We build handling lines for castings, car bodies and loaded pallets, run them in our customers' plants and pay for their repairs. We need a floor-mounted six-axis industrial arm for the heaviest stations.

1. Payload 650 kg at 2703 mm reach, measured from the vertical axis to the wrist centre. The load's centre lies up to 200 mm ahead of the tool face on its axis, or up to 250 mm off that axis and no more than 100 mm ahead.
2. It works all round itself, 180° either way. The wrist tilts at least 110° either way. Forearm and tool each turn at least five times either way.
3. Speeds: at least 65°/s on the three main axes, 80°/s on forearm roll and wrist tilt, 105°/s at the tool.
4. Repeatability 0.2 mm to ISO 9283.
5. Tool face to ISO 9409-1-200-6-M12.
6. At most 2,700 kg. What stands still must fit a floor area 1.2 m square. We anchor with M24 bolts and drill our floor plates to your drawing.
7. Our own cabinets drive it at 400 V three-phase, through one power and one signal connector, both heavy-duty size 24 B, at the rear.
8. Splash-proof to IP44, the wrist to IP65.
9. A fitter must be able to change any motor at the station without draining oil. A power cut must not drop the load.
10. 150 arms a year, at a target price of €75,000 each without the cabinet.

The maker should be an ordinary heavy-machinery builder: turning, milling, grinding, gear cutting, heat treatment, sheet metal, welding, painting and assembly in house or nearby, with iron, steel and light-alloy foundries, forges, extruders, plastics moulders and catalogue suppliers to call on.

# The design

## What 650 kg does at full stretch

The load's centre can lie 282 + 200 = 482 mm beyond the wrist centre.

- Wrist: 650 × 9.81 × 0.482 = 3.07 kNm, or 3.17 with the head's own weight.
- Tool axis: 650 × 9.81 × 0.25 = 1.59 kNm.
- Vertical axis: the load stands 2703 + 482 = 3185 mm out and tips the base with 20 kNm. With the arm's own weight I estimate 36 kNm at the anchors.

## Keeping the payload's moment off the shoulder

| Choice | Taken | Rejected, and why |
|---|---|---|
| Elbow drive | At the shoulder, through a parallelogram | At the elbow: axis 2 carries the whole moment |
| Balance | Coil springs | None: axis 2 would hold 14.9 kNm against 12 rated. Gas: a charge to maintain |
| Wrist motors | Behind the elbow, shafts through the forearm | In the wrist: cables would limit the turns |
| Axis 1 motor | Level, through bevel gears | Upright under its reducer: 363 mm of motor below a reducer that ends 251 mm above the floor |
| Main structure | Ductile iron castings | Weldments: much fitting and stress relief on 150 sets a year |

The first choice settles the arm. In a plain serial arm the payload loads axis 2 with 650 × 9.81 × 2.725 = 17.4 kNm. Balancers worth 6.3 leave 11.1 of the 12 rated. An elbow motor and reducer of 50 + 70 kg then add 1.2 kNm, before any structure is counted.

With a parallelogram, axis 2 feels the payload as if it hung at the elbow: 650 × 9.81 × 1.014 = 6.5 kNm. The crank, 400 mm long, takes the forearm's moment straight to the column. The lower arm is 1050 mm long, and the wrist centre lies 1205 mm ahead of the elbow and 250 mm above it.

## Springs that vanish when the arm stands upright

Each balancer is anchored 195 mm above axis 2, so its pull has no moment with the arm upright and gains one either way. At 75° forward it has drawn out 162 mm. Four nested spring pairs at 8.1 kN, on a lever of 194 mm, give 6.3 kNm. The wire then works at about 825 MPa, so it is shot-peened chrome-silicon steel.

## Six drives, two motor sizes

Three identical large motors and three identical small ones serve the price and keep the spares shelf short. Drive torque is at most motor × ratio × 0.8; I rate the six drives at 8, 12, 12, 3.4, 3.4 and 1.77 kNm.

| Axis | Holds, kNm | Drive gives, kNm | Reducer rated, at the joint | Speed |
|---|---|---|---|---|
| 1 | none | 50 × 260 × 0.8 = 10.4 | 10.0 | 75°/s |
| 2 | 14.9 − 6.3 = 8.6 | 65 × 241 × 0.8 = 12.5 | 7.0 | 75°/s |
| 3 | 11.7 | 12.5 | 7.0 | 75°/s |
| 4 | 3.17 | 21 × 211 × 0.8 = 3.5 | 3.6 | 90°/s |
| 5 | 3.17 | 21 × 208 × 0.8 = 3.5 | 3.1 | 90°/s |
| 6 | 1.59 | 21 × 140 × 0.8 = 2.35 | 1.6 | 120°/s |

No motor passes 3300 rpm. Axis 3 needs a fan cowl: at the uncooled 50 Nm it would have 9.6 kNm against 11.7. Axis 2 has the same cowl, which gives it a larger reserve over its 8.6.

All reducers are cycloidal units with their own main bearings. Gears behind a reducer show their play at the tool, so eccentrics set those two meshes: an eccentric ring on axis 1 to 0.03 mm, an eccentric cup on axis 4 to 0.06 mm.

Eighteen M16 screws on a 200 mm circle hold each shoulder output by friction: 18 × 137 kN × 0.15 × 0.1 m = 37 kNm, against a peak of 30. Tightened by torque, they can fall a fifth short, which leaves no reserve: a closer method must be specified.

## A full circle, and then a stop

A fixed stop would cost part of the 360°. A lever on the column therefore swings 24° aside when it meets the post on the base, and blocks only beyond 180°. It bears the drive's peak at 450 MPa, where quenched and tempered 42CrMo4 yields at about 650; a runaway at full speed bends it, and it is replaced.

The lever hangs from a bridge on the column, whose four screws hold about 44 kN by friction. The drive's peak, 50 kN on the lever, asks about 62 of the bridge; a runaway, which bends the lever at 128 kN, asks 62 × 128 / 50 = 159. Two 16 mm dowels between bridge and column take the other 115. Up to 74 kN of it falls on one of them: 370 MPa in its hardened steel, and 230 MPa on the column's iron.

## Turning the wrist without cables

Two concentric tube shafts run inside the forearm to spiral bevel pairs in the wrist. No cable crosses it, so forearm and tool turn 7.5 times either way. The forearm tube is 164 mm outside and 140 inside; the payload bends it at about 45 MPa where the tube begins.

## What the main pieces are made from

| Pieces | Material | Process and what it asks |
|---|---|---|
| Base, column, lower arm, crank, elbow housing, forearm, wrist body and head | Ductile iron | Sand cast, machined; 3 mm stock on milled faces |
| Rear link | 42CrMo4 | Die-forged with pierced eyes, quenched and tempered, machined; 3 mm stock on milled faces |
| Counterweight | Cast iron | Sand cast, cored against shrinkage |
| Gear cover, wrist cover | Aluminium A356 | Sand cast, milled |
| Balancer case | Aluminium 6063-T6 | Sawn from a twin-bore extrusion |
| Gears | 42CrMo4 | Turned, cut, induction hardened; spiral bevels lapped with their mates |
| Spindle, trunnions, pins | 42CrMo4 | Turned; bearing journals ground |
| Cartridges, motor flanges, rods | C45 | Turned or bright bar, seats ground |
| Stop bridge, balancer anchors | S355 | Flame-cut, milled |
| Panel, hatch, washers, keepers | S235 | Laser-cut |
| Balancer liners, spring guides | Acetal | Sawn tube |

Motors, reducers, the slewing bearing, rolling bearings, seals, buffers, clamps and connectors are bought.

## Cables through the middle

Power and signals enter at the rear panel. Five motors' cables rise through the open centre of axis 1, where a slack bend 1.34 m long takes 180° of twist: 134° a metre, against 180 allowed. Three pairs go on up the hollow lower arm to the wrist motors.

## Building and repairing it

The order is base, axis 1 drive, column, lower arm with crank, shoulder reducers and motors, elbow, rear link, forearm and wrist, balancers, harness, panel. The balancers are closed in a press and fitted with the arm upright.

Each motor shaft slides into a keyed bore that is shut off from the oil by a seal, a cap or a closed end. Four screws release the motor. Its brake leaves with it, so the axis must be propped first.

## Check against the brief

1. **Payload and reach:** 2703 mm met. The drives hold the load on every axis, axis 3 with only 0.3 kNm to spare under its rated 12. Axes 3 to 5 pass by about a tenth or less on an assumed efficiency of 0.8, so their motors' heating is to be tested. The shoulder reducers hold 8.6 and 11.7 kNm within their 17.5 kNm starting rating, but above their continuous 7.0. Held for ever at full load and full reach, at a mean 5 rpm, they would last about 9,000 and 3,200 hours. What life your real cycles leave them must still be worked out. Axis 5's reducer is 2% over its rating, and axis 6's has no reserve. The ratings await the supplier's confirmation.
2. **Travel:** met; ±180°, ±125° and 7.5 turns.
3. **Speed:** met; 75, 90 and 120°/s.
4. **Repeatability:** to be tested. Axis 1's 0.03 mm of play becomes 0.25 mm at full reach if a point is approached from both sides: too much, so programs must approach from one, as the standard's test does. The reducers' own play, not yet known, must be added.
5. **Tool face:** met; six M12 on a 200 mm circle, round a 125 mm recess.
6. **Mass and floor:** met; 2,450 kg, about 1,080 × 1,020 mm, with holes for six M24 bolts and two pins.
7. **Supply:** met; beside 400 V the cabinet must give 24 V for brakes and fans and 12 V for the encoders, through the same two 24 B connectors at the rear.
8. **Sealing:** to be tested.
9. **Motor change and power cut:** motor change met. Every motor has a brake that closes when its supply drops; that it holds the full load, 11.7 kNm / 241 = 49 Nm at motor 3, is to be agreed with its supplier and tested.
10. **Price:** not costed; quotes must first be set against the €75,000. Castings, shared motors and lapped instead of ground bevels serve it.

Trade-offs I accept, and what is still open:

- Lapped gears are replaced as sets. The wrist's side plate and head stay a pair, and so do the stop bridge and the column, because their dowel holes are reamed together.
- With the elbow 66° from square, as at full reach, the full load pulls the rear link with 11.7 / (0.4 × cos 66°) = 72 kN. The drive's peak makes it 184 kN for a moment. That is an estimated 425 MPa in the link, above the yield of ordinary ductile iron, and the controller can't limit a collision or a closing brake. So the link is a forging in quenched and tempered 42CrMo4, which yields at 550 MPa or more in this thickness; it costs more than a casting. The forging bears 30 × 550 / 425 = 39 kNm on axis 3; whether a collision at full speed stays below that must still be worked out. The two taper roller bearings in each eye are rated for only 2 × 68 = 136 kN at rest, so in that pose the controller must hold axis 3 to 30 × 136 / 184 = 22 kNm. A collision or a closing brake can still dent them. That stays open: larger bearings, or a way to limit the shock, must be found before release.
- With all five trunk motors at rated current at once, the shoulder cables would run above their rating. No pose asks this, but the mean currents of a fast cycle must still be checked against that rating.

design.py (build123d, millimetres) builds the pieces and their assembly, and ends with product, the parts list, where each made piece names the folder of its shop programs. Its other words: bodies: what moves as one, the first standing still; joins: how the copies of a body hold; joints: a tree, each at 0 in the pose drawn; stops: copies that meet at the end of a range; loops: pins that close a linkage; couples: gears, screws, belts and cables; followers: pushed along until they touch; springs: their two ends; order: each copy with the way it comes from, and how far; show: about six seconds of the product at work; stands: false if it is held, hung or bolted down; mounted: what a wall, door or bench holds; pushed: stays until it is moved on; yearly: how many are made in a year; spec: the ratings, loads, sizes and flows of such a product; drives: what moves each axis; tools: tool points with their payload; harnesses: wires and cables with their ends, holds and runs, cut to length; tolerances: datums, sizes and fits that matter, by piece. Part 1 of 6:

FILE: design.py
"""Six-axis parallelogram robot for 650 kg at 2703 mm reach. +x is forward, +y the robot's left."""
import math
from dataclasses import dataclass, replace
from functools import cache

from build123d import *


# ---------------------------------------------------------------- axes and pose
SHOULDER_X, SHOULDER_Z = 460, 1140  # axis 2 from axis 1 and from the floor
ARM_L = 1050  # axis 2 to the elbow
CRANK_L = 400  # short side of the parallelogram
FOREARM_Z = 250  # axis 4 above the elbow
WRIST_X = 1205  # elbow to the wrist centre
FLANGE_X = 282  # wrist centre to the tool flange
LEAN, PITCH = 17, 19

# ---------------------------------------------------------------- fits and standard threads
STOCK = 3  # on cast and forged faces that are machined
SLIP, EASY = 0.04, 0.1  # come off a spigot or pin that slides in: ground or small, and large as turned
SNUG = 0.01  # likewise off a gear's ground shank, which is pushed in by hand (g5)
TIGHT = 0.012  # interference of a ball bearing's ring, which a shoulder locates (k5)
DRIVEN, HEAVY = 0.02, 0.05  # likewise of a dowel, and of a roller bearing's ring (n6, P6): twice the seat's tolerance
GLUE_GAP, MILLED_GAP = 0.06, 0.13  # come off a ground and a milled journal whose ring is bonded with retaining compound
LEAD_IN, EDGE_BREAK = 0.8, 0.5
SPOT = 2  # cast stock that a spot face takes
THREAD_PITCH = {3: 0.5, 4: 0.7, 5: 0.8, 6: 1, 8: 1.25, 10: 1.5, 12: 1.75, 16: 2, 20: 2.5}
TAP_DRILL = {3: 2.5, 4: 3.3, 5: 4.2, 6: 5, 8: 6.8, 10: 8.5, 12: 10.2, 16: 14, 20: 17.5}
CLEARANCE = {3: 3.4, 4: 4.5, 5: 5.5, 6: 6.6, 8: 9, 10: 11, 12: 13.5, 16: 17.5, 20: 22}
HEAD_D = {3: 5.5, 4: 7, 5: 8.5, 6: 10, 8: 13, 10: 16, 12: 18, 16: 24, 20: 30}  # ISO 4762
SOCKET = {3: 2.5, 4: 3, 5: 4, 6: 5, 8: 6, 10: 8, 12: 10, 16: 14, 20: 17}
KEY_W, KEY_H, KEY_SEAT, KEY_WAY = 8, 7, 4, 3.3  # DIN 6885 A
KEY_LONG, KEY_SHORT = 32, 20
KEY_PLAY = 0.1  # a keyway that a motor's key slides into is so much wider (D10)
DOWELS = {8: 24, 10: 24, 16: 40}  # ISO 8734: diameter and length
DIAMOND_LAND = 2  # beside a pilot or a round dowel stands a diamond one, which bears on two lands of this width
LOCK_WASHER = (6.4, 11, 0.7)  # DIN 6798 A
SHIM_T = 1  # nominal: shims and spacers are picked to size, and set bevel meshes and the preload of bearing pairs
NIP, HUB_NIP = 0.05, 0.02  # a bearing's ring stands so far proud of its seat, for a clamp ring or a hub's stiff flange to bear on
ZERO_D = 10  # reamed holes on both sides of each joint, which the zeroing gauge enters with the arm upright and the forearm level and straight

# ---------------------------------------------------------------- base
FOOT_H = 60
RING_D, RING_Z0, RING_Z1 = 882, 445, 490  # stop ring
SEAT_CIRCLE, SEAT_STEP, SEAT_GAP = 808, 15, 36  # drilled seats for travel stops
BOX_X, BOX_HALF, BOX_Z0, BOX_Z1 = -523, 243, 40, 290  # connector box
BASE_WALL = 20
BULKHEAD_X, BULKHEAD_T, ENTRY_Z = -260, 16, 195  # the wall that shuts the connector box off from the open inside of the base
DECK_Z, DECK_HOLE, TROUGH_D = 410, 290, 684
SKIRT = [  # z, then the corners of the left half from the rear: rib, waist, shoulder, buttress
    (12, (-345, 370), (70, 188), (330, 262), (500, 135)),
    (110, (-298, 360), (60, 204), (285, 262), (448, 131)),
    (250, (-235, 336), (40, 230), (212, 260), (352, 122)),
    (378, (-185, 304), (0, 248), (146, 256), (272, 110))]
ANCHOR_HOLES = ((-478, 308), (-428, 308), (-378, 308), (392, 258))  # and mirrored; for M24 bolts and a pin
STOP_POST = (372, 440, 35, 622)  # x from and to, half width, top
PANEL_T, GASKET_T, GASKET_SQUEEZED = 4, 3, 2.4
PANEL_W, PANEL_H, PANEL_Z = 476, 240, 165
SOCKET_W, SOCKET_H, SOCKET_FLANGE, SOCKET_Z = 36, 112, 6, 180  # cut-out and flange of a size 24 B bulkhead housing
SIGNAL_Y, POWER_Y = 140, 55
AIR_AT, SPARE_AT = (188, 225), (-172, 165)
BOARD_W, BOARD_H, BOARD_T, BOARD_AT, STANDOFF_L = 90, 70, 1.6, (-70, 150), 10

# ---------------------------------------------------------------- axis 1 gearing
SLEW_MODULE, SLEW_TEETH, SLEW_PINION_TEETH = 6, 106, 33
SLEW_BORE, SLEW_RACE_D, SLEW_PILOT_D = 330, 510, 530
SLEW_GEAR_Z0, SLEW_GEAR_Z1, COLUMN_Z = 420, 470, 475
DRIVE_BEARING, DRIVE_HEADING = 62, 169  # where the gear housing stands, and which way its motor lies from it
DRIVE_SEAT_Z, DRIVE_AXIS_Z, DRIVE_MOTOR_X = 355, 193, 240
SLEW_CENTRES = SLEW_MODULE * (SLEW_TEETH + SLEW_PINION_TEETH) / 2
ECCENTRIC_D, ECCENTRIC_H, ECCENTRIC_THROW, COLLAR_D, COLLAR_H = 244, 27, 0.6, 264, 10  # the ring that sets the mesh: 0.44 of backlash either way
OIL_LEVEL_Z = 455  # of the level plug: bevels, reducer and the lower half of the slewing teeth lie in one bath

# ---------------------------------------------------------------- column
COLUMN_D, COLUMN_BORE, COLUMN_FLOOR, COLUMN_PLATE_Z, COLUMN_REAR_Z = 654, 416, 510, 550, 640
CHEEK_D, CHEEK_IN, CHEEK_OUT = 410, 226, 300
COLUMN_ROWS = [  # z, rear, front, half width, rear and front corner radius
    (540, -290, 312, 284, 250, 276), (645, -290, 356, 288, 250, 258), (780, -290, 482, 296, 250, 170),
    (900, -290, 612, 304, 250, 80), (1100, -290, 830, 318, 250, 40), (1360, -290, 1100, 336, 250, 40)]
COLUMN_WALL, RIB_T, RIB_PITCH = 20, 14, 100
LIP_X, LIP_Z0, LIP_Z1 = 652, 885, 925
BEAM_X, BEAM_Z, BEAM_HALF, BEAM_BLEND, BEAM_RUN_OUT, BEAM_RIB = 545, 938, 194, 45, 1120, 30  # the front buffer's beam sweeps up into both cheeks; it bears an overrun's 290 kN
SHELF_Z, SHELF_T = 1165, 30  # on the horn of the left cheek
LEVER_X, LEVER_L, LEVER_W, LEVER_ROOT, LEVER_Z, LEVER_T, LEVER_SWING = -130, 330, 36, 54, 565, 60, 24
ZERO_1_Z, ZERO_2_AT, ZERO_3_AT = 525, (168, 140), (-215, -30)  # zeroing holes: height, and x and z from the shoulder
REAR_WALL_X = -243
BRIDGE_T = 30
GLAND_AT = (165, 690)
PLAQUE_AT = (-12, 291, 636)  # cast frames for the direction marks of axis 1
GUIDE_X, GUIDE_Y, GUIDE_W, GUIDE_H, GUIDE_T, GUIDE_FOOT, GUIDE_TIP, GUIDE_CLAMP_IN = 215, 15, 120, 320, 4, 56, 110, 22

# ---------------------------------------------------------------- lower arm, crank, link
ARM_ROWS = [  # along the arm, rear, front, half width, how far the flank is set back from the rear face
    (0, -146, 166, 147, 16), (150, -134, 181, 154, 17), (350, -109, 179, 175, 19), (560, -105, 168, 178, 20),
    (760, -105, 142, 171, 24), (910, -98, 112, 147, 36), (1050, -86, 86, 139, 30)]
ARM_WALL, ARM_CORNER, HUB_D, HUB_HALF, ARM_TOP_D, ARM_TOP_HALF = 15, 24, 344, 149, 184, 146
LEG_GAP = (-110, 100)
ARM_PANEL, ARM_PANEL_DEPTH = [(138, 215, 30), (118, 600, 900), (72, 830, 38), (-17, 830, 38), (-22, 600, 600), (-42, 385, 40)], 6  # sunk in each flank
ARM_STRIKER = [(138, 50), (200, 50), (200, 290), (138, 200, 40)]  # the front wall is 42 thick where it meets the column's buffer
OUTPUT_Y, ARM_ZERO_Y = 176, 194  # faces of the shoulder reducers, and of the arm's zeroing boss
HATCH_Z, HATCH_W, HATCH_H, HATCH_X = 655, 150, 165, -108
LINK_Y, LINK_HALF, EYE_D, EYE_HALF, FORK_IN, FORK_OUT = -150, 42, 110, 32, 35, 65
# Inside the forks the link's front edge sweeps into both eyes without a notch; below, it follows the crank's bridge
LINK_OUTLINE = [(52, 15, 0), (22, 66, 100), (8, 100, 0), (-28, 230, 200), (-28, 400, 600), (-2, 810, 600), (30, 985, 80), (52, 1035, 0),
                (-52, 1040, 0), (-170, 480, 400), (-177, 365, 200), (-50, 15, 0)]
LINK_NECKS = ((215, -40, -50), (ARM_L - 265, 48, 58))  # it thins toward each eye along a slanted line: height, slant, run
LINK_PAD_X = -178
WEIGHT_OUTLINE = [(-40, 720, 8), (-200, 722, 8), (-365, 660, 8), (-370, 628, 8), (-285, 440, 8), (-150, 415, 8), (-40, 450, 8)]
WEIGHT_TAIL = [(-296, 470, 10), (-122, 100, 10), (-70, 92, 10), (-75, 470, 10)]
WEIGHT_HALF, TAIL_HALF = 188, 58
PIN_D, PIN_LAND_D, EYE_WEB, KEEPER_T, KEEPER_ARM = 40, 50, 3, 5, 37

# ---------------------------------------------------------------- balancers
MOTOR_FLANGE_D, MOTOR_FLANGE_RIM, MOTOR_FLANGE_T = 362, 15, 34
BALANCER_Y, ANCHOR_Z, ANCHOR_T, ANCHOR_SLOT = 358, 195, 60, 28
CASE_W, CASE_T, CASE_Z0, CASE_L, CASE_BORE, LID_T = 218, 108, 203, 540, 100.4, 20
LINER, SPRING_GUIDE, SPRING_GUIDE_L = (100, 1.5), (46, 7.8), 270  # plastic tubes round the outer spring and inside the inner one: diameter, wall
ROD_X, ROD_D, ROD_SOCKET = 55, 30, 20
ROD_STROKE = 197  # 162 at 75 degrees; the rest lets the front buffer, met at 77, be squeezed by 21 mm at 85. The springs would be solid at 89
PISTON_Z, PISTON_T = 225, 20  # with the arm upright
CROSSHEAD_DOWN, CROSSHEAD_UP = 88, 45
# A nested pair gives 4.2 kN with the arm upright and 8.1 kN at 75 degrees, at 425 to 825 MPa in shot-peened chrome-silicon wire.
OUTER_SPRING = dict(wire=12, outer=95, active_coils=22, free_length=670, hand="right")
INNER_SPRING = dict(wire=8, outer=64, active_coils=34, free_length=690, hand="left")

# ---------------------------------------------------------------- elbow housing and forearm (x from the elbow)
LUG_D, LUG_IN, LUG_OUT = 196, 150, 197
NOSE_X, NOSE_D, CONE_D = 100, 244, 326
CASE_FRONT, CASE_REAR, COVER_REAR, BOX_REAR, DRUM_MOTOR_X = -153, -354, -375, -421, -398
GEAR_CASE_D, DRUM_D, GEAR_CASE_WALL, BOX_SIDE = 394, 300, 19, 190
ROLL_MODULE, ROLL_TEETH, ROLL_PINION_TEETH, DRUM_BEARING = 5, 68, 30, 148  # axis 4 gears
TILT_MODULE, TILT_TEETH, TILT_PINION_TEETH, BOX_BEARING = 2.5, 90, 60, 209  # axis 5 gears
ROLL_GEAR_X, ROLL_GEAR_W, TILT_GEAR_X, TILT_GEAR_W = -280, 50, -388, 25
SPINDLE_END, SPINDLE_REAR_SEAT, SPINDLE_FRONT_SEAT, SPINDLE_BORE = -224, -180, 52, 68
TUBE_X, TUBE_D, TUBE_BORE, TUBE_SPIGOT = 150, 164, 140, 170

# ---------------------------------------------------------------- wrist (from its centre)
WRIST_REAR, WRIST_FLANGE_D = -287, 236
NECK_W, NECK_H, BARREL_D = 156, 130, 136
PLATE_Y, PLATE_T, PLATE_D, WING_R0, WING_R1 = -149, 31, 254, 149, 192
PLATE_RECESS = 10  # the axis 5 reducer reaches so far into the side plate
CHEEK_Y, CARTRIDGE_Y, LID_Y, LID_H = 95, 126, 165, 35
CROSS_MODULE, CROSS_TEETH, CROSS_PINION_TEETH = 2.5, 66, 46  # axis 6 transfer gears
CROSS_X = CROSS_MODULE * (CROSS_TEETH + CROSS_PINION_TEETH) / 2
TOOL_D, TOOL_CIRCLE, TOOL_RECESS, TOOL_T, TOOL_SKIRT = 250, 200, 125, 22, 34  # ISO 9409-1-200-6-M12
LONG_CARTRIDGE = (110, 62, 218, 228)  # diameter; nose, flange and end from the bevels' apex
SHORT_CARTRIDGE = (80, 44, CARTRIDGE_Y, 134)  # likewise
# The shop has no gear grinder: all flanks are lapped with their mates after hardening
BACKLASH = 0.05  # times the module, off each spur tooth ahead of a reducer
# Likewise behind one. Eccentrics set these meshes at their tightest tooth: axis 1 to 0.03, and axis 4 to 0.06, half of which warm gears take up.
FINE_BACKLASH, ROLL_BACKLASH = 0.0025, 0.006


# ---------------------------------------------------------------- bought units
@dataclass(frozen=True)
class Motor:
    """Brushless servo with brake and encoder. Its flange face is z = 0, its shaft points to +z."""
    side: float
    corner: float
    length: float
    flange: float
    spigot: float
    circle: float
    screw: int
    shaft: float
    shaft_l: float
    key: float
    socket_way: tuple
    power_socket: int
    stator: float  # diameters and length of its iron
    rotor: float
    stack: float

    @property
    def stack_ends(self):
        return -self.flange - 26 - self.stack, -self.flange - 26

    @property
    def keyway(self):
        return self.key + KEY_PLAY


@dataclass(frozen=True)
class Reducer:
    """Cycloidal reducer with its own main bearings. Its output face is z = 0, its case lies below."""
    d: float
    front: float
    back: float
    hub: float
    flange_from: float
    flange_to: float
    length: float
    circle: float
    bolts: int
    bolt: int
    out_circle: float
    out_step: float
    out_bolt: int
    plate: float
    pilot: float
    input_d: float
    input_end: float
    bore: float
    socket: float
    key: float
    dowel: int
    drawn: bool = False  # the floor of its input's socket is tapped for a draw screw
    tapped: bool = False  # its flange has threads in place of clearance holes
    flooded: bool = False  # oil passes through its carrier, and its front spigot has an O-ring too
    inner_bolts: tuple = ()  # circle, step and size of two larger screws that lie inside each group of its output's


@dataclass(frozen=True)
class Bearing:
    name: str
    bore: float
    d: float
    w: float
    grams: float

    @property
    def tight(self):
        return HEAVY if "roller" in self.name else TIGHT

    @property
    def seat(self):
        return self.d - self.tight

    @property
    def journal(self):
        return self.bore + self.tight

    def ring(self, which):
        return f"Bearing {self.name.split()[-1].removesuffix('-2RS').replace('/', '-')} {which}"


@dataclass(frozen=True)
class Bevel:
    """Spiral mitre gear. The apex is its origin, its body lies toward +z."""
    module: float
    teeth: int
    face: float
    hand: int = 1  # right; its mate's is -1


MAIN_MOTOR = Motor(190, 52, 363, 18, 180, 215, 12, 38, 80, 10, (0, 0, 1), 40, 176, 114, 175)
WRIST_MOTOR = Motor(150, 46, 230, 14, 130, 165, 10, 24, 50, 8, (1, -1, 0), 23, 136, 92, 96)
COWL_SIDE, COWL_CORNER, COWL_FROM, COWL_TO, COWL_CAP = 204, 40, 75, 444, 22
SLEW_REDUCER = Reducer(324, 230, 270, 200, 30, 104, 123, 294, 24, 12, 140, 18, 12, 30, 90, 60, 134, 32, 51, 8, 0, drawn=True, flooded=True)
SHOULDER_REDUCER = Reducer(356, 300, 300, 260, 96, 124, 132, 332, 32, 12, 200, 16, 16, 34, 120, 60, 153, 38, 91, 10, 16)
TILT_REDUCER = Reducer(290, 244, 244, 214, 50, 75, 95, 268, 16, 10, 184, 15, 10, 22, 90, 50, 101, 32, 51, 8, 10, drawn=True, inner_bolts=(146, 22, 12))
SMALL_REDUCER = Reducer(238, 200, 200, 170, 45, 63, 78, 220, 18, 8, 104, 18, 8, 20, 70, 42, 76, 24, 36, 8, 8, drawn=True)
ROLL_REDUCER = replace(SMALL_REDUCER, back=190, flange_from=52, flange_to=70, input_end=109, socket=48, drawn=False, tapped=True)
PILOT_H, FRONT_O_RING_Z = 4, -12

# Bearings, seals and bevel gears
CRANK_BEARING = Bearing("crossed roller bearing RB24025UU", 240, 300, 25, 4500)
EYE_BEARING = Bearing("taper roller bearing 30208", PIN_D, 80, 19.75, 420)
ELBOW_BEARING = Bearing("taper roller bearing 32020", 100, 150, 32, 1900)
NOSE_BEARING = Bearing("taper roller bearing 32928", 140, 190, 32, 2550)
TAIL_BEARING = Bearing("taper roller bearing 32926", 130, 180, 32, 2400)
DRUM_PINION_BEARING = Bearing("ball bearing 6208", 40, 80, 18, 370)
TILT_WHEEL_BEARING = Bearing("ball bearing 61910", 50, 72, 12, 130)
TILT_HUB_BEARING = Bearing("ball bearing 61811-2RS", 55, 72, 9, 83)
LONG_BEARING = Bearing("angular contact ball bearing 7011", 55, 90, 18, 380)
SHORT_BEARING = Bearing("angular contact ball bearing 7006", 30, 55, 13, 115)
CORE_BEARING = Bearing("ball bearing 61905-2RS", 25, 42, 9, 45)
STEADY_BEARING = Bearing("ball bearing 68/32-2RS", 32, 44, 7, 28)
HEAD_BEARING = Bearing("ball bearing 61824", 120, 150, 16, 650)
SEALS = {"Column seal": (COLUMN_D, TROUGH_D, 14), "Cartridge seal": (52, 90, 10), "Shoulder seal": (60, 80, 8), "Eye seal": (PIN_LAND_D, 80, 8),
         "Trunnion seal": (115, 140, 12), "Spindle seal": (160, 190, 13), "Hub seal": (60, 75, 8), "Head seal": (130, 150, 10),
         "Cover seal": (50, 68, 8), "Core seal": (30, 42, 7), "Roll seal": (SMALL_REDUCER.input_d, 62, 8)}
END_CAPS = {"Bevel end cap": (52, 7), "Pinion end cap": (37, 7)}  # shut the bores of hollow gears against the oil: diameter, width
CAP_OVERSIZE = 0.08
LARGE_BEVEL, SMALL_BEVEL = Bevel(5, 20, 18), Bevel(4.5, 16, 16)  # lapped spiral sets, which run at 11 to 17 m/s
LARGE_LEFT_BEVEL, SMALL_LEFT_BEVEL = (replace(gear, hand=-1) for gear in (LARGE_BEVEL, SMALL_BEVEL))
SPIRAL_ANGLE, BEVEL_BACKLASH = 35, 0.08  # the last comes off each tooth
BEVEL_ENTRY_LEAD = 550  # of the screw motion on which a spiral bevel slides into mesh
BEVEL_ADDENDUM, BEVEL_FLANK_DEPTH, BEVEL_DEDENDUM = 0.85, 0.72, 1.1  # times the module
BUFFER, LONG_BUFFER, WRIST_BUFFER = (140, 64, 40), (172, 40, 38), (56, 52, 24)  # length, width, height
CLAMP_W, CLAMP_L, CLAMP_H, CLAMP_SCREWS = 74, 30, 60, 56
LOOM_D, TRUNK_D, BRANCH_D, PAIR_D = 47, 43, 28, 24  # the bundles to all six motors, to five, to the wrist's three, and to one


# ================================================================ faces, patterns and features
def on(way, x=0, y=0, z=0):
    """A face through a point that looks along an axis; on upright faces its own y is up."""
    out = Vector(*(float(way[0] + "1") * (a == way[1]) for a in "XYZ"))
    return Plane((x, y, z), x_dir=(1, 0, 0) if way[1] == "Z" else Vector(0, 0, 1).cross(out), z_dir=out)


def beside(face, u, v, turn=0):
    """The same face with its origin moved, and turned in itself."""
    return Plane(face.location * Pos(u, v) * Rot(0, 0, turn))


def polar(r, angle):
    return r * math.cos(math.radians(angle)), r * math.sin(math.radians(angle))


def circle(d, count, start=0):
    return tuple(polar(d / 2, start + 360 * k / count) for k in range(count))


def pair(apart):
    return (-apart / 2, 0), (apart / 2, 0)


def both_sides(half):
    """An outline, or a pattern, that is symmetric about its x axis."""
    return [*half, *((p[0], -p[1], *p[2:]) for p in reversed(half))]


def oblong(u0, u1, v0, v1, r=0):
    return [(u0, v0, r), (u1, v0, r), (u1, v1, r), (u0, v1, r)]


def round_outline(d):
    return oblong(-d / 2, d / 2, -d / 2, d / 2, d / 2)


def outline(corners, face=Plane.XY):
    """A flat face from corners (u, v, radius). Two arcs that have no room on their side run into each other."""
    points, turns, edges = [Vector(*c[:2]) for c in corners], [], []
    sides = [b - a for a, b in zip(points, points[1:] + points[:1])]
    halves = [math.radians(side.get_angle(-before)) / 2 for before, side in zip(sides[-1:] + sides, sides)]
    legs = [c[2] / math.tan(half) if len(c) > 2 else 0 for c, half in zip(corners, halves)]
    room = [side.length / max(a + b, side.length) for side, a, b in zip(sides, legs, legs[1:] + legs[:1])]
    for k, (p, half) in enumerate(zip(points, halves)):
        a, b, leg = -sides[k - 1].normalized(), sides[k].normalized(), legs[k] * min(room[k - 1], room[k])
        turns.append((p + a * leg, p + (a + b).normalized() * leg * (1 - math.sin(half)) / math.cos(half), p + b * leg) if leg else (p,))
    for before, turn in zip(turns[-1:] + turns, turns):
        if (before[-1] - turn[0]).length > 1e-6:
            edges.append(Edge.make_line(before[-1], turn[0]))
        if len(turn) > 1:
            edges.append(Edge.make_three_point_arc(*turn))
    return face * Face(Wire(edges))


def slab(face, corners, start, end, edge=0):
    """An outline extruded between two heights over a face, with rounded rims."""
    with BuildPart() as part:
        extrude(outline(corners, face.offset(start)), end - start, dir=face.z_dir)
        if edge:
            fillet([e for f in part.faces().filter_by(face) for e in f.edges()], edge)
    return part.part


def lofted(sections, ruled=False):
    """A sculpted body through outlines, whose corners are drawn as cubic blends."""
    def blend(edge):
        if edge.geom_type == GeomType.LINE:
            return edge
        handle = 4 / 3 * edge.radius * math.tan(edge.length / edge.radius / 4)
        return Edge.make_bezier(edge @ 0, edge @ 0 + (edge % 0) * handle, edge @ 1 - (edge % 1) * handle, edge @ 1)

    return Solid.make_loft([Wire([blend(edge) for edge in section.edges()]) for section in sections], ruled)


def turned(corners, face=Plane.XY):
    """A solid of revolution about a face's normal, from corners (diameter, height, radius)."""
    return face * Solid.revolve(outline([(c[0] / 2, *c[1:]) for c in corners], Plane.XZ), 360, Axis.Z)


def disc(face, d, start, end, edge=0, bore=0):
    return turned([(bore, start), (d, start, edge), (d, end, edge), (bore, end)], face)


def steps(start, *rounds):
    """Corners of a stepped shaft or bore: each round is (diameter, where it ends)."""
    ends = [start, *(z for _, z in rounds)]
    return [(d, z) for (d, _), a, b in zip(rounds, ends, ends[1:]) for z in (a, b)]


def profile(outside, inside=(), edge=LEAD_IN, sharp_at=()):
    """The closed section of a turned piece, both sides given from low z to high. Square outer corners are chamfered."""
    inside = list(inside) or [(0, outside[0][1]), (0, outside[-1][1])]
    points, out = [Vector(d / 2, z) for d, z in [*outside, *reversed(inside)]], []
    for k, p in enumerate(points):
        a, b = points[k - 1] - p, points[(k + 1) % len(points)] - p
        square = p.X > 0 and p.Y not in sharp_at and abs(a.dot(b)) < 1e-6 and a.cross(b).Z < 0 and min(a.length, b.length) > 2 * edge + 0.1
        out += [p + a.normalized() * edge, p + b.normalized() * edge] if square else [p]
    return [(2 * p.X, p.Y) for p in out]


class Feature:
    def within(self, place):
        """The same feature in the coordinates of a piece that stands at place."""
        return self.at(place.inverse())

    def at(self, place):
        return replace(self, face=Plane(place * self.face.location))


@dataclass(frozen=True)
class Bore(Feature):
    """A round cut under a face, which also takes what stands up to `above` over it. Without depth it only faces; `spigot` is left standing."""
    face: Plane
    d: float
    depth: float = 0
    fit: bool = False
    above: float = STOCK + 1
    spigot: float = 0
    ground: bool = False  # the spigot is plunge ground to h6 and Ra 0.4, for a seal's lip or a bearing

    def cutters(self):
        mouth = [(self.d, -LEAD_IN), (self.d + 2 * LEAD_IN, 0), (self.d, 0)] if self.fit and not self.spigot else []
        lead = [(self.spigot, 0), (self.spigot - 2 * LEAD_IN, 0), (self.spigot, -LEAD_IN)] if self.fit and self.spigot else []
        return [turned([(self.spigot, -self.depth), (self.d, -self.depth), *mouth, (self.d, self.above), (self.spigot, self.above), *lead], self.face)]


@dataclass(frozen=True)
class Pocket(Feature):
    """A rectangular cut with round corners, likewise."""
    face: Plane
    w: float
    h: float
    r: float
    depth: float = 0
    above: float = STOCK + 1

    @property
    def corners(self):
        return oblong(-self.w / 2, self.w / 2, -self.h / 2, self.h / 2, self.r)

    def cutters(self):
        return [slab(self.face, self.corners, -self.depth, self.above)]


@dataclass(frozen=True)
class Notch(Feature):
    """What an end mill of diameter `w` takes over a face, coming in along the face's x from `length` away to its origin."""
    face: Plane
    w: float
    length: float
    above: float

    def cutters(self):
        r = self.w / 2
        return [slab(self.face, both_sides([(self.length, r), (-r, r, r)]), 0, self.above)]


@dataclass(frozen=True)
class BrokenEdge(Feature):
    """A small chamfer round an outline on a face; `hole`: the metal lies outside it."""
    face: Plane
    corners: list
    hole: bool = False

    def cutters(self):
        rim = outline(self.corners)
        with BuildPart() as sharp:
            extrude(Face(rim.outer_wire().offset_2d(4 * EDGE_BREAK), [rim.outer_wire()]) if self.hole else rim, 2 * EDGE_BREAK, dir=(0, 0, -1))
        top = sharp.faces().sort_by(Axis.Z)[-1]
        return [self.face * (sharp.part - sharp.part.chamfer(EDGE_BREAK, None, (top.inner_wires()[0] if self.hole else top.outer_wire()).edges()))]


def broken_edges(corners, thickness):
    """Round both faces of a plate whose outline is symmetric about x."""
    return [BrokenEdge(face, corners) for face in (on("-Z"), on("+Z", z=thickness))]


@dataclass(frozen=True)
class Holes(Feature):
    """Drilled holes; tapped to `thread`, or reamed; `sink` is a counterbore over the face."""
    face: Plane
    spots: tuple
    d: float
    depth: float
    tap: float = 0
    thread: float = 0
    pitch: float = 0
    sink: float = 0
    sink_d: float = 0
    ream: bool = False

    def cutters(self):
        corners = [(0, -self.depth - 0.3 * self.d), (self.d, -self.depth)]
        corners += [(self.d, -self.thread), (self.tap, -self.thread), (self.tap, 0)] if self.tap else [(self.d, 0)]
        corners += [(self.sink_d, 0), (self.sink_d, self.sink)] if self.sink else []
        drill = turned([*corners, (0, self.sink)])
        return [self.face.location * Pos(*spot) * drill for spot in self.spots]


def tapped(face, spots, size, thread):
    return Holes(face, tuple(spots), TAP_DRILL[size], thread + math.ceil(2 * THREAD_PITCH[size]), size, thread, THREAD_PITCH[size])


def dowelled(face, spots, d):
    return Holes(face, tuple(spots), d, DOWELS[d] / 2 + 1, ream=True)


def facing(holes):
    """The same holes in the piece that lies on their face."""
    return replace(holes, face=Plane(holes.face.location * FLIP), spots=tuple((u, -v) for u, v in holes.spots))


def oil_port(face, depth=30):
    """For a DIN 906 taper plug, M16 x 1.5, which seals in its thread and bears on no cast face."""
    return Holes(face, CENTRE, 14.5, depth, 16, 16, 1.5)


def zero_hole(face, depth=16):
    return Holes(face, CENTRE, ZERO_D, depth, ream=True)


@dataclass(frozen=True)
class Screws(Feature):
    """Socket cap screws whose heads bear on a face, and pass through `grip` before their thread begins."""
    face: Plane
    spots: tuple
    size: int
    length: float
    grip: float
    sink: float = 0

    @property
    def clear(self):
        return Holes(self.face, self.spots, CLEARANCE[self.size], self.grip + 1, sink=self.sink, sink_d=math.ceil(HEAD_D[self.size] + 1.5))

    @property
    def tapped(self):
        return self.tapped_to(math.ceil(self.length - self.grip + 1.6 * THREAD_PITCH[self.size]))

    def tapped_to(self, depth):
        return tapped(self.face.offset(-self.grip), self.spots, self.size, depth)

    def tapped_through(self, wall):
        return self.tapped_to(math.ceil(wall + 2.2 * THREAD_PITCH[self.size]))


def machine(*features):
    """Cuts features out of the part that is being built."""
    if features:
        add([cutter for feature in features for cutter in feature.cutters()], mode=Mode.SUBTRACT)


def key_seat(d, z, length):
    """A tight seat (P9) on the +x side of a shaft along z."""
    return Pocket(on("+X", d / 2, 0, z), KEY_W - 0.02, length + 0.2, KEY_W / 2, KEY_SEAT, 1)


def keyway(d, start, end, w=KEY_W):
    return slab(Plane.XY, oblong(0, d / 2 + KEY_WAY, -w / 2, w / 2), start, end)


def flank_turn(r, pitch_r):
    """How far a 20 degree involute has come round at r since the pitch circle, in radians."""
    here, pitch = (math.acos(min(pitch_r * math.cos(math.radians(20)) / at, 1)) for at in (r, pitch_r))
    return math.tan(here) - here - math.tan(pitch) + pitch


def tooth_gaps(module, teeth, start, end, backlash=BACKLASH):
    """What the hob takes out of a blank: 20 degree involute, a tooth on +x."""
    pitch_r = module * teeth / 2
    root_r, tip_r = pitch_r - 1.25 * module, pitch_r + 1.1 * module
    low, edges = root_r + 0.42 * module, []
    arcs = ((low, pitch_r), (pitch_r, tip_r)) if backlash < BACKLASH else ((low, tip_r),)

    def flank(r, gap, side, inward=0):
        half_gap = (math.pi / 2 + backlash) / teeth + flank_turn(max(r, low), pitch_r) - inward * module / r
        return Vector(*polar(r, 360 * (gap + 0.5) / teeth + side * math.degrees(half_gap)), start)

    for gap in range(teeth):
        edges += [Edge.make_line(flank(root_r, gap, -1, 0.34), flank(root_r, gap, 1, 0.34)), Edge.make_line(flank(tip_r, gap, 1), flank(tip_r, gap + 1, -1))]
        for side in (-1, 1):
            edges += [Edge.make_three_point_arc(*(flank(r, gap, side) for r in (a, (a + b) / 2, b))) for a, b in arcs]
            edges.append(Edge.make_three_point_arc(flank(root_r, gap, side, 0.34), flank(root_r + 0.12 * module, gap, side, 0.1), flank(low, gap, side)))
    return Solid.extrude(Face(Wire.make_circle(tip_r + module, Plane.XY.offset(start)), [Wire(edges)]), (0, 0, end - start))


def in_mesh(bearing, teeth, mate_teeth):
    """How far a pinion is turned that stands at `bearing` from a wheel with a tooth on +x."""
    return bearing + 180 + 180 / teeth + bearing * mate_teeth / teeth


def spiral_turn(gear, f):
    """How far a tooth has come round from its heel at f times the cone distance, in radians: a logarithmic spiral."""
    return gear.hand * math.tan(math.radians(SPIRAL_ANGLE)) * math.sqrt(2) * math.log(f)


def bevel_point(gear, rise, side):
    """A point of the gap on +x, `rise` modules over the pitch cone, on the plane that touches the back cone. The flanks (side -1 and 1) are spherical involutes."""
    cone, distance = math.pi / 4, gear.module * gear.teeth / math.sqrt(2)
    pressure = math.atan(math.tan(math.radians(20)) / math.cos(math.radians(SPIRAL_ANGLE)))
    base, here = math.asin(math.sin(cone) * math.cos(pressure)), cone + math.atan(rise * gear.module / distance)

    def involute(a):
        return math.acos(min(math.cos(a) / math.cos(base), 1)) / math.sin(base) - math.acos(min(math.tan(base) / math.tan(a), 1))

    def on_plane(turn):
        ray = Vector(math.sin(here) * math.cos(turn), math.sin(here) * math.sin(turn), math.cos(here))
        return ray * (distance * math.sqrt(2) / (ray.X + ray.Z))

    half_gap = (math.pi / 2 + BEVEL_BACKLASH / gear.module) / gear.teeth + involute(here) - involute(cone)
    spot = on_plane(side * half_gap)
    for _ in range(3):
        spot = on_plane(side * half_gap + spiral_turn(gear, spot.length / distance))
    return spot


def bevel_outline(gear):
    """Flank, round root and flank of a tooth gap at the heel."""
    low, tip = -BEVEL_FLANK_DEPTH, BEVEL_ADDENDUM + 0.15
    left, right = ([bevel_point(gear, rise, side) for rise in (low, (low + tip) / 2, tip)] for side in (1, -1))
    return [Edge.make_three_point_arc(*right[::-1]), Edge.make_three_point_arc(right[0], bevel_point(gear, -BEVEL_DEDENDUM, 0), left[0]), Edge.make_three_point_arc(*left)]


def bevel_gaps(gear):
    arcs = bevel_outline(gear)
    heel = Wire([*arcs, Edge.make_line(arcs[-1] @ 1, arcs[0] @ 0)])
    sections = [Rot(0, 0, math.degrees(spiral_turn(gear, f))) * heel.scale(f, about=(0, 0, 0)) for f in (1.08 * 0.89 ** k for k in range(7))]
    gap = Solid.make_loft(sections)
    return [Rot(0, 0, 360 * (k + 0.5) / gear.teeth) * gap for k in range(gear.teeth)]


def bevel_blank(gear):
    """Corners (diameter, z) of the toothed rim: under the toe, the toe's tip, the heel's tip, under the heel."""
    r, rise = gear.module * gear.teeth / 2, gear.module / math.sqrt(2)
    toe = 1 - gear.face / (r * math.sqrt(2))
    tip, low = (2 * (r + BEVEL_ADDENDUM * rise), r - BEVEL_ADDENDUM * rise), (2 * (r - 1.6 * rise), r + 1.6 * rise)
    return (low[0] * toe, low[1] * toe), (tip[0] * toe, tip[1] * toe), tip, low


CENTRE = ((0, 0),)
SIDE = on("-Y")  # side view: u is x, v is z; heights run to the right
FLIP = Rot(180, 0, 0)
SIDES = ((-1, "-Y"), (1, "+Y"))  # right, left

# ================================================================ where the links stand
WORLD = Location()
SHOULDER = Pos(SHOULDER_X, 0, SHOULDER_Z)
ARM = SHOULDER * Rot(0, LEAN, 0)
CRANK = SHOULDER * Rot(0, PITCH, 0)
LINK = CRANK * Pos(-CRANK_L, LINK_Y, 0) * Rot(0, LEAN - PITCH, 0)
ELBOW = ARM * Pos(0, 0, ARM_L) * Rot(0, PITCH - LEAN, 0)
WRIST = ELBOW * Pos(WRIST_X, 0, FOREARM_Z)
DRIVE = Pos(*polar(SLEW_CENTRES, DRIVE_BEARING)) * Rot(0, 0, DRIVE_HEADING)
PULL = ELBOW.position - Vector(SHOULDER_X, 0, SHOULDER_Z + ANCHOR_Z)  # from a balancer's anchor to its trunnion
DRAWN_OUT = PULL.length - (ARM_L - ANCHOR_Z)
BALANCERS = [SHOULDER * Pos(0, s * BALANCER_Y, ANCHOR_Z) * Rot(0, math.degrees(math.atan2(PULL.X, PULL.Z)), 0) for s, _ in SIDES]
CROSSHEADS = [place * Pos(0, 0, PULL.length) for place in BALANCERS]


# ================================================================ standard parts and bought units
@cache
def make_screw(size, length):
    with BuildPart() as screw:
        add(turned([(0, -length), (size, -length), (size, 0), (HEAD_D[size], 0), (HEAD_D[size], 0.9 * size), (HEAD_D[size] - 0.2 * size, size), (0, size)]))
        with BuildSketch(Plane.XY.offset(size)):
            RegularPolygon(SOCKET[size] / 2, 6, major_radius=False)
        extrude(amount=-0.55 * size, mode=Mode.SUBTRACT)
    return screw.part


def make_oil_plug():
    """Its thread's taper of 1:16 is drawn plain"""
    with BuildPart() as plug:
        add(turned(profile(steps(-10, (16, 0)), edge=0.5)))
        with BuildSketch():
            RegularPolygon(4, 6, major_radius=False)
        extrude(amount=-5, mode=Mode.SUBTRACT)
    return plug.part


def make_breather_plug():
    with BuildPart() as plug:
        with BuildSketch():
            RegularPolygon(11, 6, major_radius=False)
        extrude(amount=8)
        add(turned(profile(steps(-12, (16, 10), (20, 16)), steps(-12, (6, 10), (0, 16)), 0.5)))
        add([disc(Plane.XY, 6, -1, 10), disc(on("+X", z=9), 1.5, -9, 9)], mode=Mode.SUBTRACT)
    return plug.part


@cache
def make_ring(bore, d, w):
    with BuildPart() as ring:
        add(disc(Plane.XY, d, 0, w, bore=bore))
    return ring.part


def make_dowel(d):
    return make_ring(0, d + DRIVEN, DOWELS[d])


def make_diamond_dowel(d):
    """Its round shank is pressed in. Its head bears only on two lands at +y and -y, so it leaves room along x."""
    half, r, waist = DOWELS[d] / 2, (d - SLIP) / 2, 0.35 * d
    apex = r / (1 - DIAMOND_LAND / 2 / waist)
    with BuildPart() as dowel:
        add(turned(profile(steps(0, (d + DRIVEN, half - 0.5), (2 * r, 2 * half)))))
        with BuildSketch(Plane.XY.offset(half - 0.5)):
            Circle(d)
            Polygon((waist, 0), (0, apex), (-waist, 0), (0, -apex), mode=Mode.SUBTRACT)
        extrude(amount=half + 1, mode=Mode.SUBTRACT)
    return dowel.part


def make_bush(bore, d, w):
    """Wrapped, and 0.06 larger than its seat."""
    return make_ring(bore, d + 0.06, w)


@cache
def make_split_ring(groove, d, t):
    with BuildPart() as clip:
        add(make_ring(groove, d, t))
        with Locations((-d / 2, 0)):
            Box(d / 2, 3, 3 * t, mode=Mode.SUBTRACT)
    return clip.part


@cache
def make_key(length):
    """Lies in a key_seat, whose face is z = 0."""
    with BuildPart() as key:
        with BuildSketch(Plane.XY.offset(-KEY_SEAT)):
            SlotOverall(length, KEY_W, rotation=90)
        extrude(amount=KEY_H)
    return key.part


@cache
def make_seal(name):
    """Rotary shaft seal; its air side is z = 0. Jacket and lip are drawn as fitted, without their oversize of 0.3 and 1.5"""
    shaft, d, w = SEALS[name]
    with BuildPart() as seal:
        add(turned([(shaft + 3, 0), (d, 0), (d, w), (d - 4, w), (d - 4, 2), (shaft + 7, 2), (shaft + 6, w - 1), (shaft, w - 1), (shaft, w - 3)]))
    return seal.part


def make_end_cap(name):
    """Rubber-coated steel cup; its closed side is z = 0. It is drawn as fitted, with a quarter of its oversize"""
    d, w = END_CAPS[name]
    with BuildPart() as cap:
        add(turned([(0, 0), (d + CAP_OVERSIZE, 0, 0.5), (d + CAP_OVERSIZE, w), (d - 5, w), (d - 5, 2, 1), (0, 2)]))
    return cap.part


def make_lock_nut():
    """Slotted, and locked on its thread by its own M6 grub screw, on +x."""
    thread, _, d, w = LOCK_NUT
    with BuildPart() as nut:
        add(turned([(thread, 0), (d - 8, 0), (d, 2.5), (d, w), (thread, w)]))
        with PolarLocations(d / 2, 4, 45):
            Box(6, 7, 3 * w, mode=Mode.SUBTRACT)
        screw = on("+X", d / 2 - 1, 0, LOCK_SCREW_Z)
        add(disc(screw, 6, 0, 2), mode=Mode.SUBTRACT)
        with BuildSketch(screw):
            RegularPolygon(1.5, 6, major_radius=False)
        extrude(amount=-3, mode=Mode.SUBTRACT)
    return nut.part


def raceway(b):
    """Where a bearing's two parts meet: the outer ring's track. A taper's outer ring has its back at z = 0."""
    mean, depth = (b.bore + b.d) / 2, (b.d - b.bore) / 2
    if "taper" in b.name:
        return [(mean + 0.2 * depth, 0), (mean + 0.7 * depth, 0.8 * b.w)]
    return [(mean + 0.3 * depth, 0), (mean + 0.3 * depth, 0.25 * b.w), (mean + 0.6 * depth, b.w / 2), (mean + 0.3 * depth, 0.75 * b.w), (mean + 0.3 * depth, b.w)]


@cache
def make_outer_ring(b):
    track = raceway(b)
    with BuildPart() as ring:
        add(turned(profile([(b.d, 0), (b.d, track[-1][1])], track, 0.5)))
    return ring.part


@cache
def make_inner_ring(b):
    """With its cage of balls or rollers."""
    rib, track = b.bore + 0.3 * (b.d - b.bore), raceway(b)
    (d0, z0), (d1, z1) = track[:2]
    cage = [(d0 + (d1 - d0) / (z1 - z0) - 0.06, 1), *((d - 0.06, min(z, b.w - 1)) for d, z in track[1:])]
    with BuildPart() as ring:
        add(turned(profile([(rib, 0), (rib, 1), *cage, (rib, cage[-1][1]), (rib, b.w)], steps(0, (b.bore, b.w)), 0.5)))
    return ring.part


def octagon(side, corner, r=3):
    a, b = side / 2, side / 2 - corner
    return both_sides([(a, b, r), (b, a, r), (-b, a, r), (-a, b, r)])


def motor_screws(m):
    return Screws(Plane(Pos(0, 0, -m.flange) * FLIP), circle(m.circle, 4, 45), m.screw, 30, m.flange)


def motor_sockets(m):
    """Mouths of the angled sockets for power and signals, on the motor's -y side."""
    way = Vector(m.socket_way).normalized()
    feet = [(-20, 35 - m.length), (26, 35 - m.length)] if way.Z else [(30, 75 - m.length), (30, 30 - m.length)]
    return [Plane(Vector(x, -m.side / 2 - (30 if way.Z else 5), z) + way * 24, z_dir=way) for x, z in feet]


@cache
def make_motor_case(m):
    with BuildPart() as case:
        add(slab(Plane.XY, oblong(-m.side / 2, m.side / 2, -m.side / 2, m.side / 2, 12), -m.flange, 0))
        add(slab(Plane.XY, octagon(m.side - 3, m.corner - 1), 2 - m.length, -m.flange))
        add(slab(Plane.XY, octagon(m.side, m.corner), -0.84 * m.length, -m.flange))
        add(slab(Plane.XY, octagon(m.side, m.corner), -m.length, -0.84 * m.length - 2, 2))  # encoder cap
        add(disc(Plane.XY, m.spigot - SLIP, 0, PILOT_H - 0.5))
        for mouth, d in zip(motor_sockets(m), (m.power_socket, 23)):
            knee, half = mouth.offset(-24).origin, max(15, d / 2 + 1)
            add(slab(on("-Y", knee.X, 0, knee.Z), oblong(-half, half, -half, half, 4), m.side / 2 - 18, 6 - knee.Y))
            add(disc(mouth, d, -30, 0))
        add(turned(profile(steps(8 - m.length, (m.stator, -m.flange - 6), (m.shaft + 6.1, PILOT_H)))), mode=Mode.SUBTRACT)
        machine(motor_screws(m).clear)
        add([disc(on("-Z", x, y, -m.length), 11, -3, 1, bore=8.5) for x, y in circle(m.side - 20, 4, 45)], mode=Mode.SUBTRACT)  # the cap's sunk screws
    return case.part


@cache
def make_motor_rotor(m):
    with BuildPart() as rotor:
        add(turned(profile(steps(12 - m.length, (m.shaft - SLIP, m.stack_ends[0] - 15), (m.rotor, -m.flange - 6.05), (m.shaft + 6, PILOT_H), (m.shaft - SLIP, m.shaft_l)))))
        with BuildSketch(on("+X", m.shaft / 2 - KEY_SEAT, 0, 0.62 * m.shaft_l)):
            SlotOverall(0.64 * m.shaft_l, m.key - SLIP, rotation=90)
        extrude(amount=KEY_H)
        machine(shaft_end_hole(m))
    return rotor.part


def shaft_end_hole(m):
    return tapped(Plane.XY.offset(m.shaft_l), CENTRE, 8, 20)


@cache
def make_motor_stator(m):
    rear, front = m.stack_ends
    with BuildPart() as stator:  # the stack, with a winding head at each end
        add(disc(Plane.XY, m.stator, rear, front, bore=m.rotor + 2))
        add(disc(Plane.XY, m.stator - 12, rear - 16, front + 16, 5, m.rotor + 8))
    return stator.part


@cache
def make_motor_brake(m):
    with BuildPart() as brake:
        add(turned(profile(steps(-0.82 * m.length, (m.stator, -0.72 * m.length), (m.side - 50, -0.67 * m.length)), steps(-0.82 * m.length, (m.shaft + 0.5, -0.67 * m.length)))))
    return brake.part


@cache
def make_motor_encoder(m):
    with BuildPart() as encoder:
        add(disc(Plane.XY, 64, 8 - m.length, -0.82 * m.length, 2, m.shaft + 0.5))
    return encoder.part


FAN_SOCKET = on("-Y", -52, -COWL_SIDE / 2 - 8, -170)


def make_fan_cowl():
    m = MAIN_MOTOR
    with BuildPart() as cowl:
        add(slab(Plane.XY, octagon(COWL_SIDE, COWL_CORNER, 6), 2 - COWL_TO, -COWL_FROM, 4))
        add(slab(Plane.XY, octagon(COWL_SIDE + 4, COWL_CORNER - 12), -COWL_TO, COWL_CAP - COWL_TO, 1))  # rear cap
        add([disc(on("-Z", x, y, -COWL_TO), 7, 0, 2, 0.8) for x, y in circle(COWL_SIDE - 10, 4)])
        add(slab(Plane.XY, octagon(COWL_SIDE - 6, COWL_CORNER - 2), 8 - COWL_TO, -COWL_FROM - 20), mode=Mode.SUBTRACT)
        add(slab(Plane.XY, octagon(m.side, COWL_CORNER - 2), -m.length, 0), mode=Mode.SUBTRACT)
        add(slab(Plane.XY, octagon(COWL_SIDE - 24, COWL_CORNER - 6), -COWL_TO, 4 - COWL_TO), mode=Mode.SUBTRACT)
        add(slab(Plane.XY, oblong(-44, 44, -COWL_SIDE, -60), 10 - m.length, 0), mode=Mode.SUBTRACT)  # slides over the sockets
        add(disc(Plane.XY, 162, 8 - COWL_TO, 50 - COWL_TO, bore=154))  # the fan's ring and hub
        add([disc(Plane.XY, 56, 8 - COWL_TO, 50 - COWL_TO), disc(FAN_SOCKET, 9, -9, 0)])
        for way in ("-X", "+X"):  # heads of the screws that hold its clips
            add([disc(on(way, 0, y, z), 9, COWL_SIDE / 2 - 1, COWL_SIDE / 2 + 2.5, 1) for y in (-30, 30) for z in (-COWL_FROM - 100, -COWL_FROM - 270)])
        with BuildSketch(Plane.XY.offset(-COWL_TO)):
            with Locations(*(cell for cell in HexLocations(6.2, 15, 13).local_locations if cell.position.length < 70)):
                RegularPolygon(6, 6)
        extrude(amount=8, mode=Mode.SUBTRACT)
    return cowl.part


def case_screws(r, length):
    """Through a reducer's flange from its output side."""
    return Screws(Plane.XY.offset(-r.flange_from), circle(r.circle, r.bolts, 180 / r.bolts), r.bolt, length, r.flange_to - r.flange_from)


def case_threads(r):
    return tapped(Plane.XY.offset(-r.flange_from), case_screws(r, 0).spots, r.bolt, r.flange_to - r.flange_from)


def output_groups(d, step, count):
    return tuple(polar(d / 2, group + step * (k - (count - 1) / 2)) for group in (60, 180, 300) for k in range(count))


def output_screws(r, length, grip, sink=0):
    """Three groups, into the output plate of a reducer's carrier."""
    return Screws(Plane.XY.offset(grip), output_groups(r.out_circle, r.out_step, 5 if r.inner_bolts else 6), r.out_bolt, length, grip, sink)


def inner_screws(r, length, grip, sink=0):
    d, step, size = r.inner_bolts
    return Screws(Plane.XY.offset(grip), output_groups(d, step, 2), size, length, grip, sink)


def output_dowel(r):
    """Between two groups of screws, which carry the torque, a diamond dowel clocks the driven piece on the pilot."""
    return dowelled(Plane.XY, circle(r.out_circle, 1), r.dowel)


def output_threads(r):
    return [screws(r, 0, 0).tapped_to(r.plate - 2) for screws in ((output_screws, inner_screws) if r.inner_bolts else (output_screws,))]


def draw_threads(r):
    return [tapped(on("-Z", z=r.socket - r.input_end), CENTRE, 8, 19)] * r.drawn


def reducer_threads(r, part):
    return {"case": [case_threads(r)] * r.tapped, "output": output_threads(r), "input": draw_threads(r)}.get(part)


def disc_room(r):
    """Between a carrier's two plates."""
    return 16 - r.length, -r.plate - 8

@cache
def make_reducer_case(r):
    low, high = disc_room(r)
    with BuildPart() as case:
        add(turned(profile(steps(-r.length, (r.back - SLIP, -r.flange_to - 5), (r.back - 3.2, -r.flange_to - 2.2), (r.back - SLIP, -r.flange_to), (r.d - SLIP, -r.flange_from), (r.front - SLIP, -3)),
                           steps(-r.length, (r.hub + 0.1, 4 - r.length), (r.hub + 10, -10), (r.hub + 0.1, -3)))))
        with BuildSketch(Plane.XY.offset(low + 1)):  # ring pins
            with PolarLocations(r.hub / 2 + 4.5, 30):
                Circle(4.5)
        extrude(amount=high - low - 2)
        machine(case_threads(r) if r.tapped else case_screws(r, 0).clear)
        if r.flooded:
            add(disc(Plane.XY.offset(FRONT_O_RING_Z), r.front + 1, -1.4, 1.4, bore=r.front - 3.2), mode=Mode.SUBTRACT)
    return case.part


@cache
def make_reducer_output(r):
    low, high = disc_room(r)
    with BuildPart() as carrier:
        add(turned(profile(steps(high, (r.hub + 9.9, -10.05), (r.hub, 0), (r.pilot - SLIP, PILOT_H)), steps(high, (r.input_d + 0.1, -12), (0, PILOT_H)))))
        add(turned(profile(steps(1 - r.length, (r.hub, 4.05 - r.length), (r.hub + 9.9, low)), steps(1 - r.length, (r.input_d + 0.1, low)))))
        with BuildSketch(Plane.XY.offset(low)):  # posts through the discs
            with PolarLocations(0.31 * r.hub, 6):
                Circle(0.08 * r.hub)
        extrude(amount=high - low)
        machine(*output_threads(r))
        if r.dowel:
            machine(output_dowel(r))
        if r.flooded:
            machine(Holes(Plane.XY.offset(PILOT_H), circle(r.input_d + 16, 6, 30), 10, r.length + PILOT_H))
    return carrier.part


@cache
def make_reducer_disc(r):
    """The upper of the two cycloid discs; its lobes are drawn short of the ring pins"""
    low, high = disc_room(r)
    with BuildPart() as cycloid:
        with BuildSketch(Plane.XY.offset(high)):
            with Locations((1.5, 0)):
                Circle(r.hub / 2 - 2)
                with PolarLocations(r.hub / 2, 29):
                    Circle(6, mode=Mode.SUBTRACT)
                with PolarLocations(0.31 * r.hub, 6):
                    Circle(0.08 * r.hub + 1.55, mode=Mode.SUBTRACT)
                Circle(r.input_d / 2 + 6, mode=Mode.SUBTRACT)
        extrude(amount=(low - high) / 2 + 0.5)
    return cycloid.part


def disc_places(r):
    low, high = disc_room(r)
    return [Location(), Pos(0, 0, (low - high) / 2 - 0.5) * Rot(0, 0, 180)]


@cache
def make_reducer_input(r):
    (low, high), floor = disc_room(r), r.socket - r.input_end
    with BuildPart() as shaft:
        add(turned(profile(steps(-r.input_end, (r.input_d, low + 0.05), (r.input_d + 8, high - 0.05), (r.input_d, -14)), steps(-r.input_end, (r.bore, floor), (0, -14)))))
        add(keyway(r.bore, -r.input_end, floor, r.key), mode=Mode.SUBTRACT)
        machine(*draw_threads(r))
    return shaft.part


@cache
def o_ring(seat, z):
    """In a spigot's groove, 2 mm cord."""
    with BuildPart() as ring:
        with Locations((0, 0, z)):
            Torus((seat - 1.2) / 2, 1)
    return ring.part


def make_o_ring(r):
    """On a reducer's rear spigot."""
    return o_ring(r.back, -r.flange_to - 3.6)


def buffer_screws(size):
    length, _, height = size
    screw, grip, long = (8, 10, 25) if height > 30 else (5, 4, 12)
    return Screws(Plane.XY.offset(grip), pair(round(0.55 * length)), screw, long, grip, height)


@cache
def make_buffer(size):
    length, width, height = size
    with BuildPart() as pad:
        Box(length, width, height, align=(Align.CENTER, Align.CENTER, Align.MIN))
        fillet(pad.edges().filter_by_position(Axis.Z, 1, height), 4)
        machine(buffer_screws(size).clear)
    return pad.part


def clamp_screws(grip):
    """From behind the wall that a cable clamp stands on."""
    return Screws(Plane(Pos(0, 0, -grip) * FLIP), pair(CLAMP_SCREWS), 6, 5 * round((grip + 14) / 5), grip)


CLAMP_TOP_SCREWS = Screws(Plane.XY.offset(CLAMP_H), pair(CLAMP_SCREWS), 6, 70, CLAMP_H)  # through both shells, where a driver has no room behind the wall


@cache
def make_cable_clamp(bore, from_top=False):
    """Two-shell block clamp; the bundle runs along its y."""
    with BuildPart() as clamp:
        add(slab(Plane.XY, oblong(-CLAMP_W / 2, CLAMP_W / 2, -CLAMP_L / 2, CLAMP_L / 2, 5), 0, CLAMP_H))
        add(turned([(0, -CLAMP_L / 2), (bore + 6, -CLAMP_L / 2), (bore, 5 - CLAMP_L / 2), (bore, CLAMP_L / 2 - 5), (bore + 6, CLAMP_L / 2), (0, CLAMP_L / 2)], on("+Y", z=CLAMP_H / 2)), mode=Mode.SUBTRACT)
        machine(CLAMP_TOP_SCREWS.clear if from_top else clamp_screws(0).tapped_to(20))
    return clamp.part


# ================================================================ toothed couplings of the wrist shafts (z from the mouth)
TILT_SHAFT, TURN_SHAFT = (60, 5), (32, 4.5)  # tubes through the forearm: diameter, wall
TILT_SHAFT_D, TURN_SHAFT_D = TILT_SHAFT[0] - 0.2, TURN_SHAFT[0] - GLUE_GAP  # as ground
TILT_SOCKET_D, TURN_SOCKET_D, SOCKET_L = TILT_SHAFT_D - 0.08, TURN_SHAFT_D - HEAVY, 35  # shrunk on, they hold 410 and 240 N m against peaks of 75 and 50
SPLINE_MODULE, TILT_SPLINE, TURN_SPLINE = 1.25, 40, 18
SPLINE_RELIEF, SPLINE_L, SPLINE_NOSE, END_FLOAT = 13, 27, 12, 0.5
TILT_COUPLING_D, TURN_COUPLING_D, TILT_HUB_L, TURN_HUB_L, MOTOR_HUB_L = 66, 38, 42, 53, 47.5


def spline_span(shoulder):
    return shoulder + SPLINE_RELIEF, shoulder + SPLINE_RELIEF + SPLINE_L


def spline_stub(teeth, shoulder):
    """Rounds of a shaft's end: the hob's run-out, the teeth, and a nose that finds the coupling."""
    (start, end), core = spline_span(shoulder), SPLINE_MODULE * (teeth - 2.8)
    return (core, start), (SPLINE_MODULE * (teeth + 1.4), end), (core, end + SPLINE_NOSE)


def spline_gaps(teeth, shoulder):
    start, end = spline_span(shoulder)
    return tooth_gaps(SPLINE_MODULE, teeth, start - 1, end + 1)


def spline_bore(teeth):
    return SPLINE_MODULE * (teeth - 1.2)


def broach_outline(teeth):
    """The room for a stub's teeth at their full thickness."""
    pitch_r = SPLINE_MODULE * teeth / 2
    radii = [pitch_r + SPLINE_MODULE * rise for rise in (-0.7, -0.35, 0, 0.45, 0.95)]
    return [polar(r, 360 * k / teeth + side * math.degrees(math.pi / 2 / teeth - flank_turn(r, pitch_r))) for k in range(teeth) for side in (-1, 1) for r in radii[::-side]]


def coupling_profile(d, bore, hub, socket):
    return profile(steps(0, (d, hub + SOCKET_L)), [(bore + 1, 0), *steps(0.5, (bore, hub), (socket, hub + SOCKET_L))], sharp_at=[hub])


TILT_COUPLING_PROFILE = coupling_profile(TILT_COUPLING_D, spline_bore(TILT_SPLINE), TILT_HUB_L, TILT_SOCKET_D)
TURN_COUPLING_PROFILE = coupling_profile(TURN_COUPLING_D, spline_bore(TURN_SPLINE), TURN_HUB_L, TURN_SOCKET_D)
MOTOR_COUPLING_PROFILE = coupling_profile(TURN_COUPLING_D, WRIST_MOTOR.shaft, MOTOR_HUB_L, TURN_SOCKET_D)


def toothed_coupling(section, teeth, hub):
    with BuildPart() as coupling:
        add(turned(section))
        extrude(outline(broach_outline(teeth)), hub, dir=(0, 0, 1), mode=Mode.SUBTRACT)
    return coupling.part
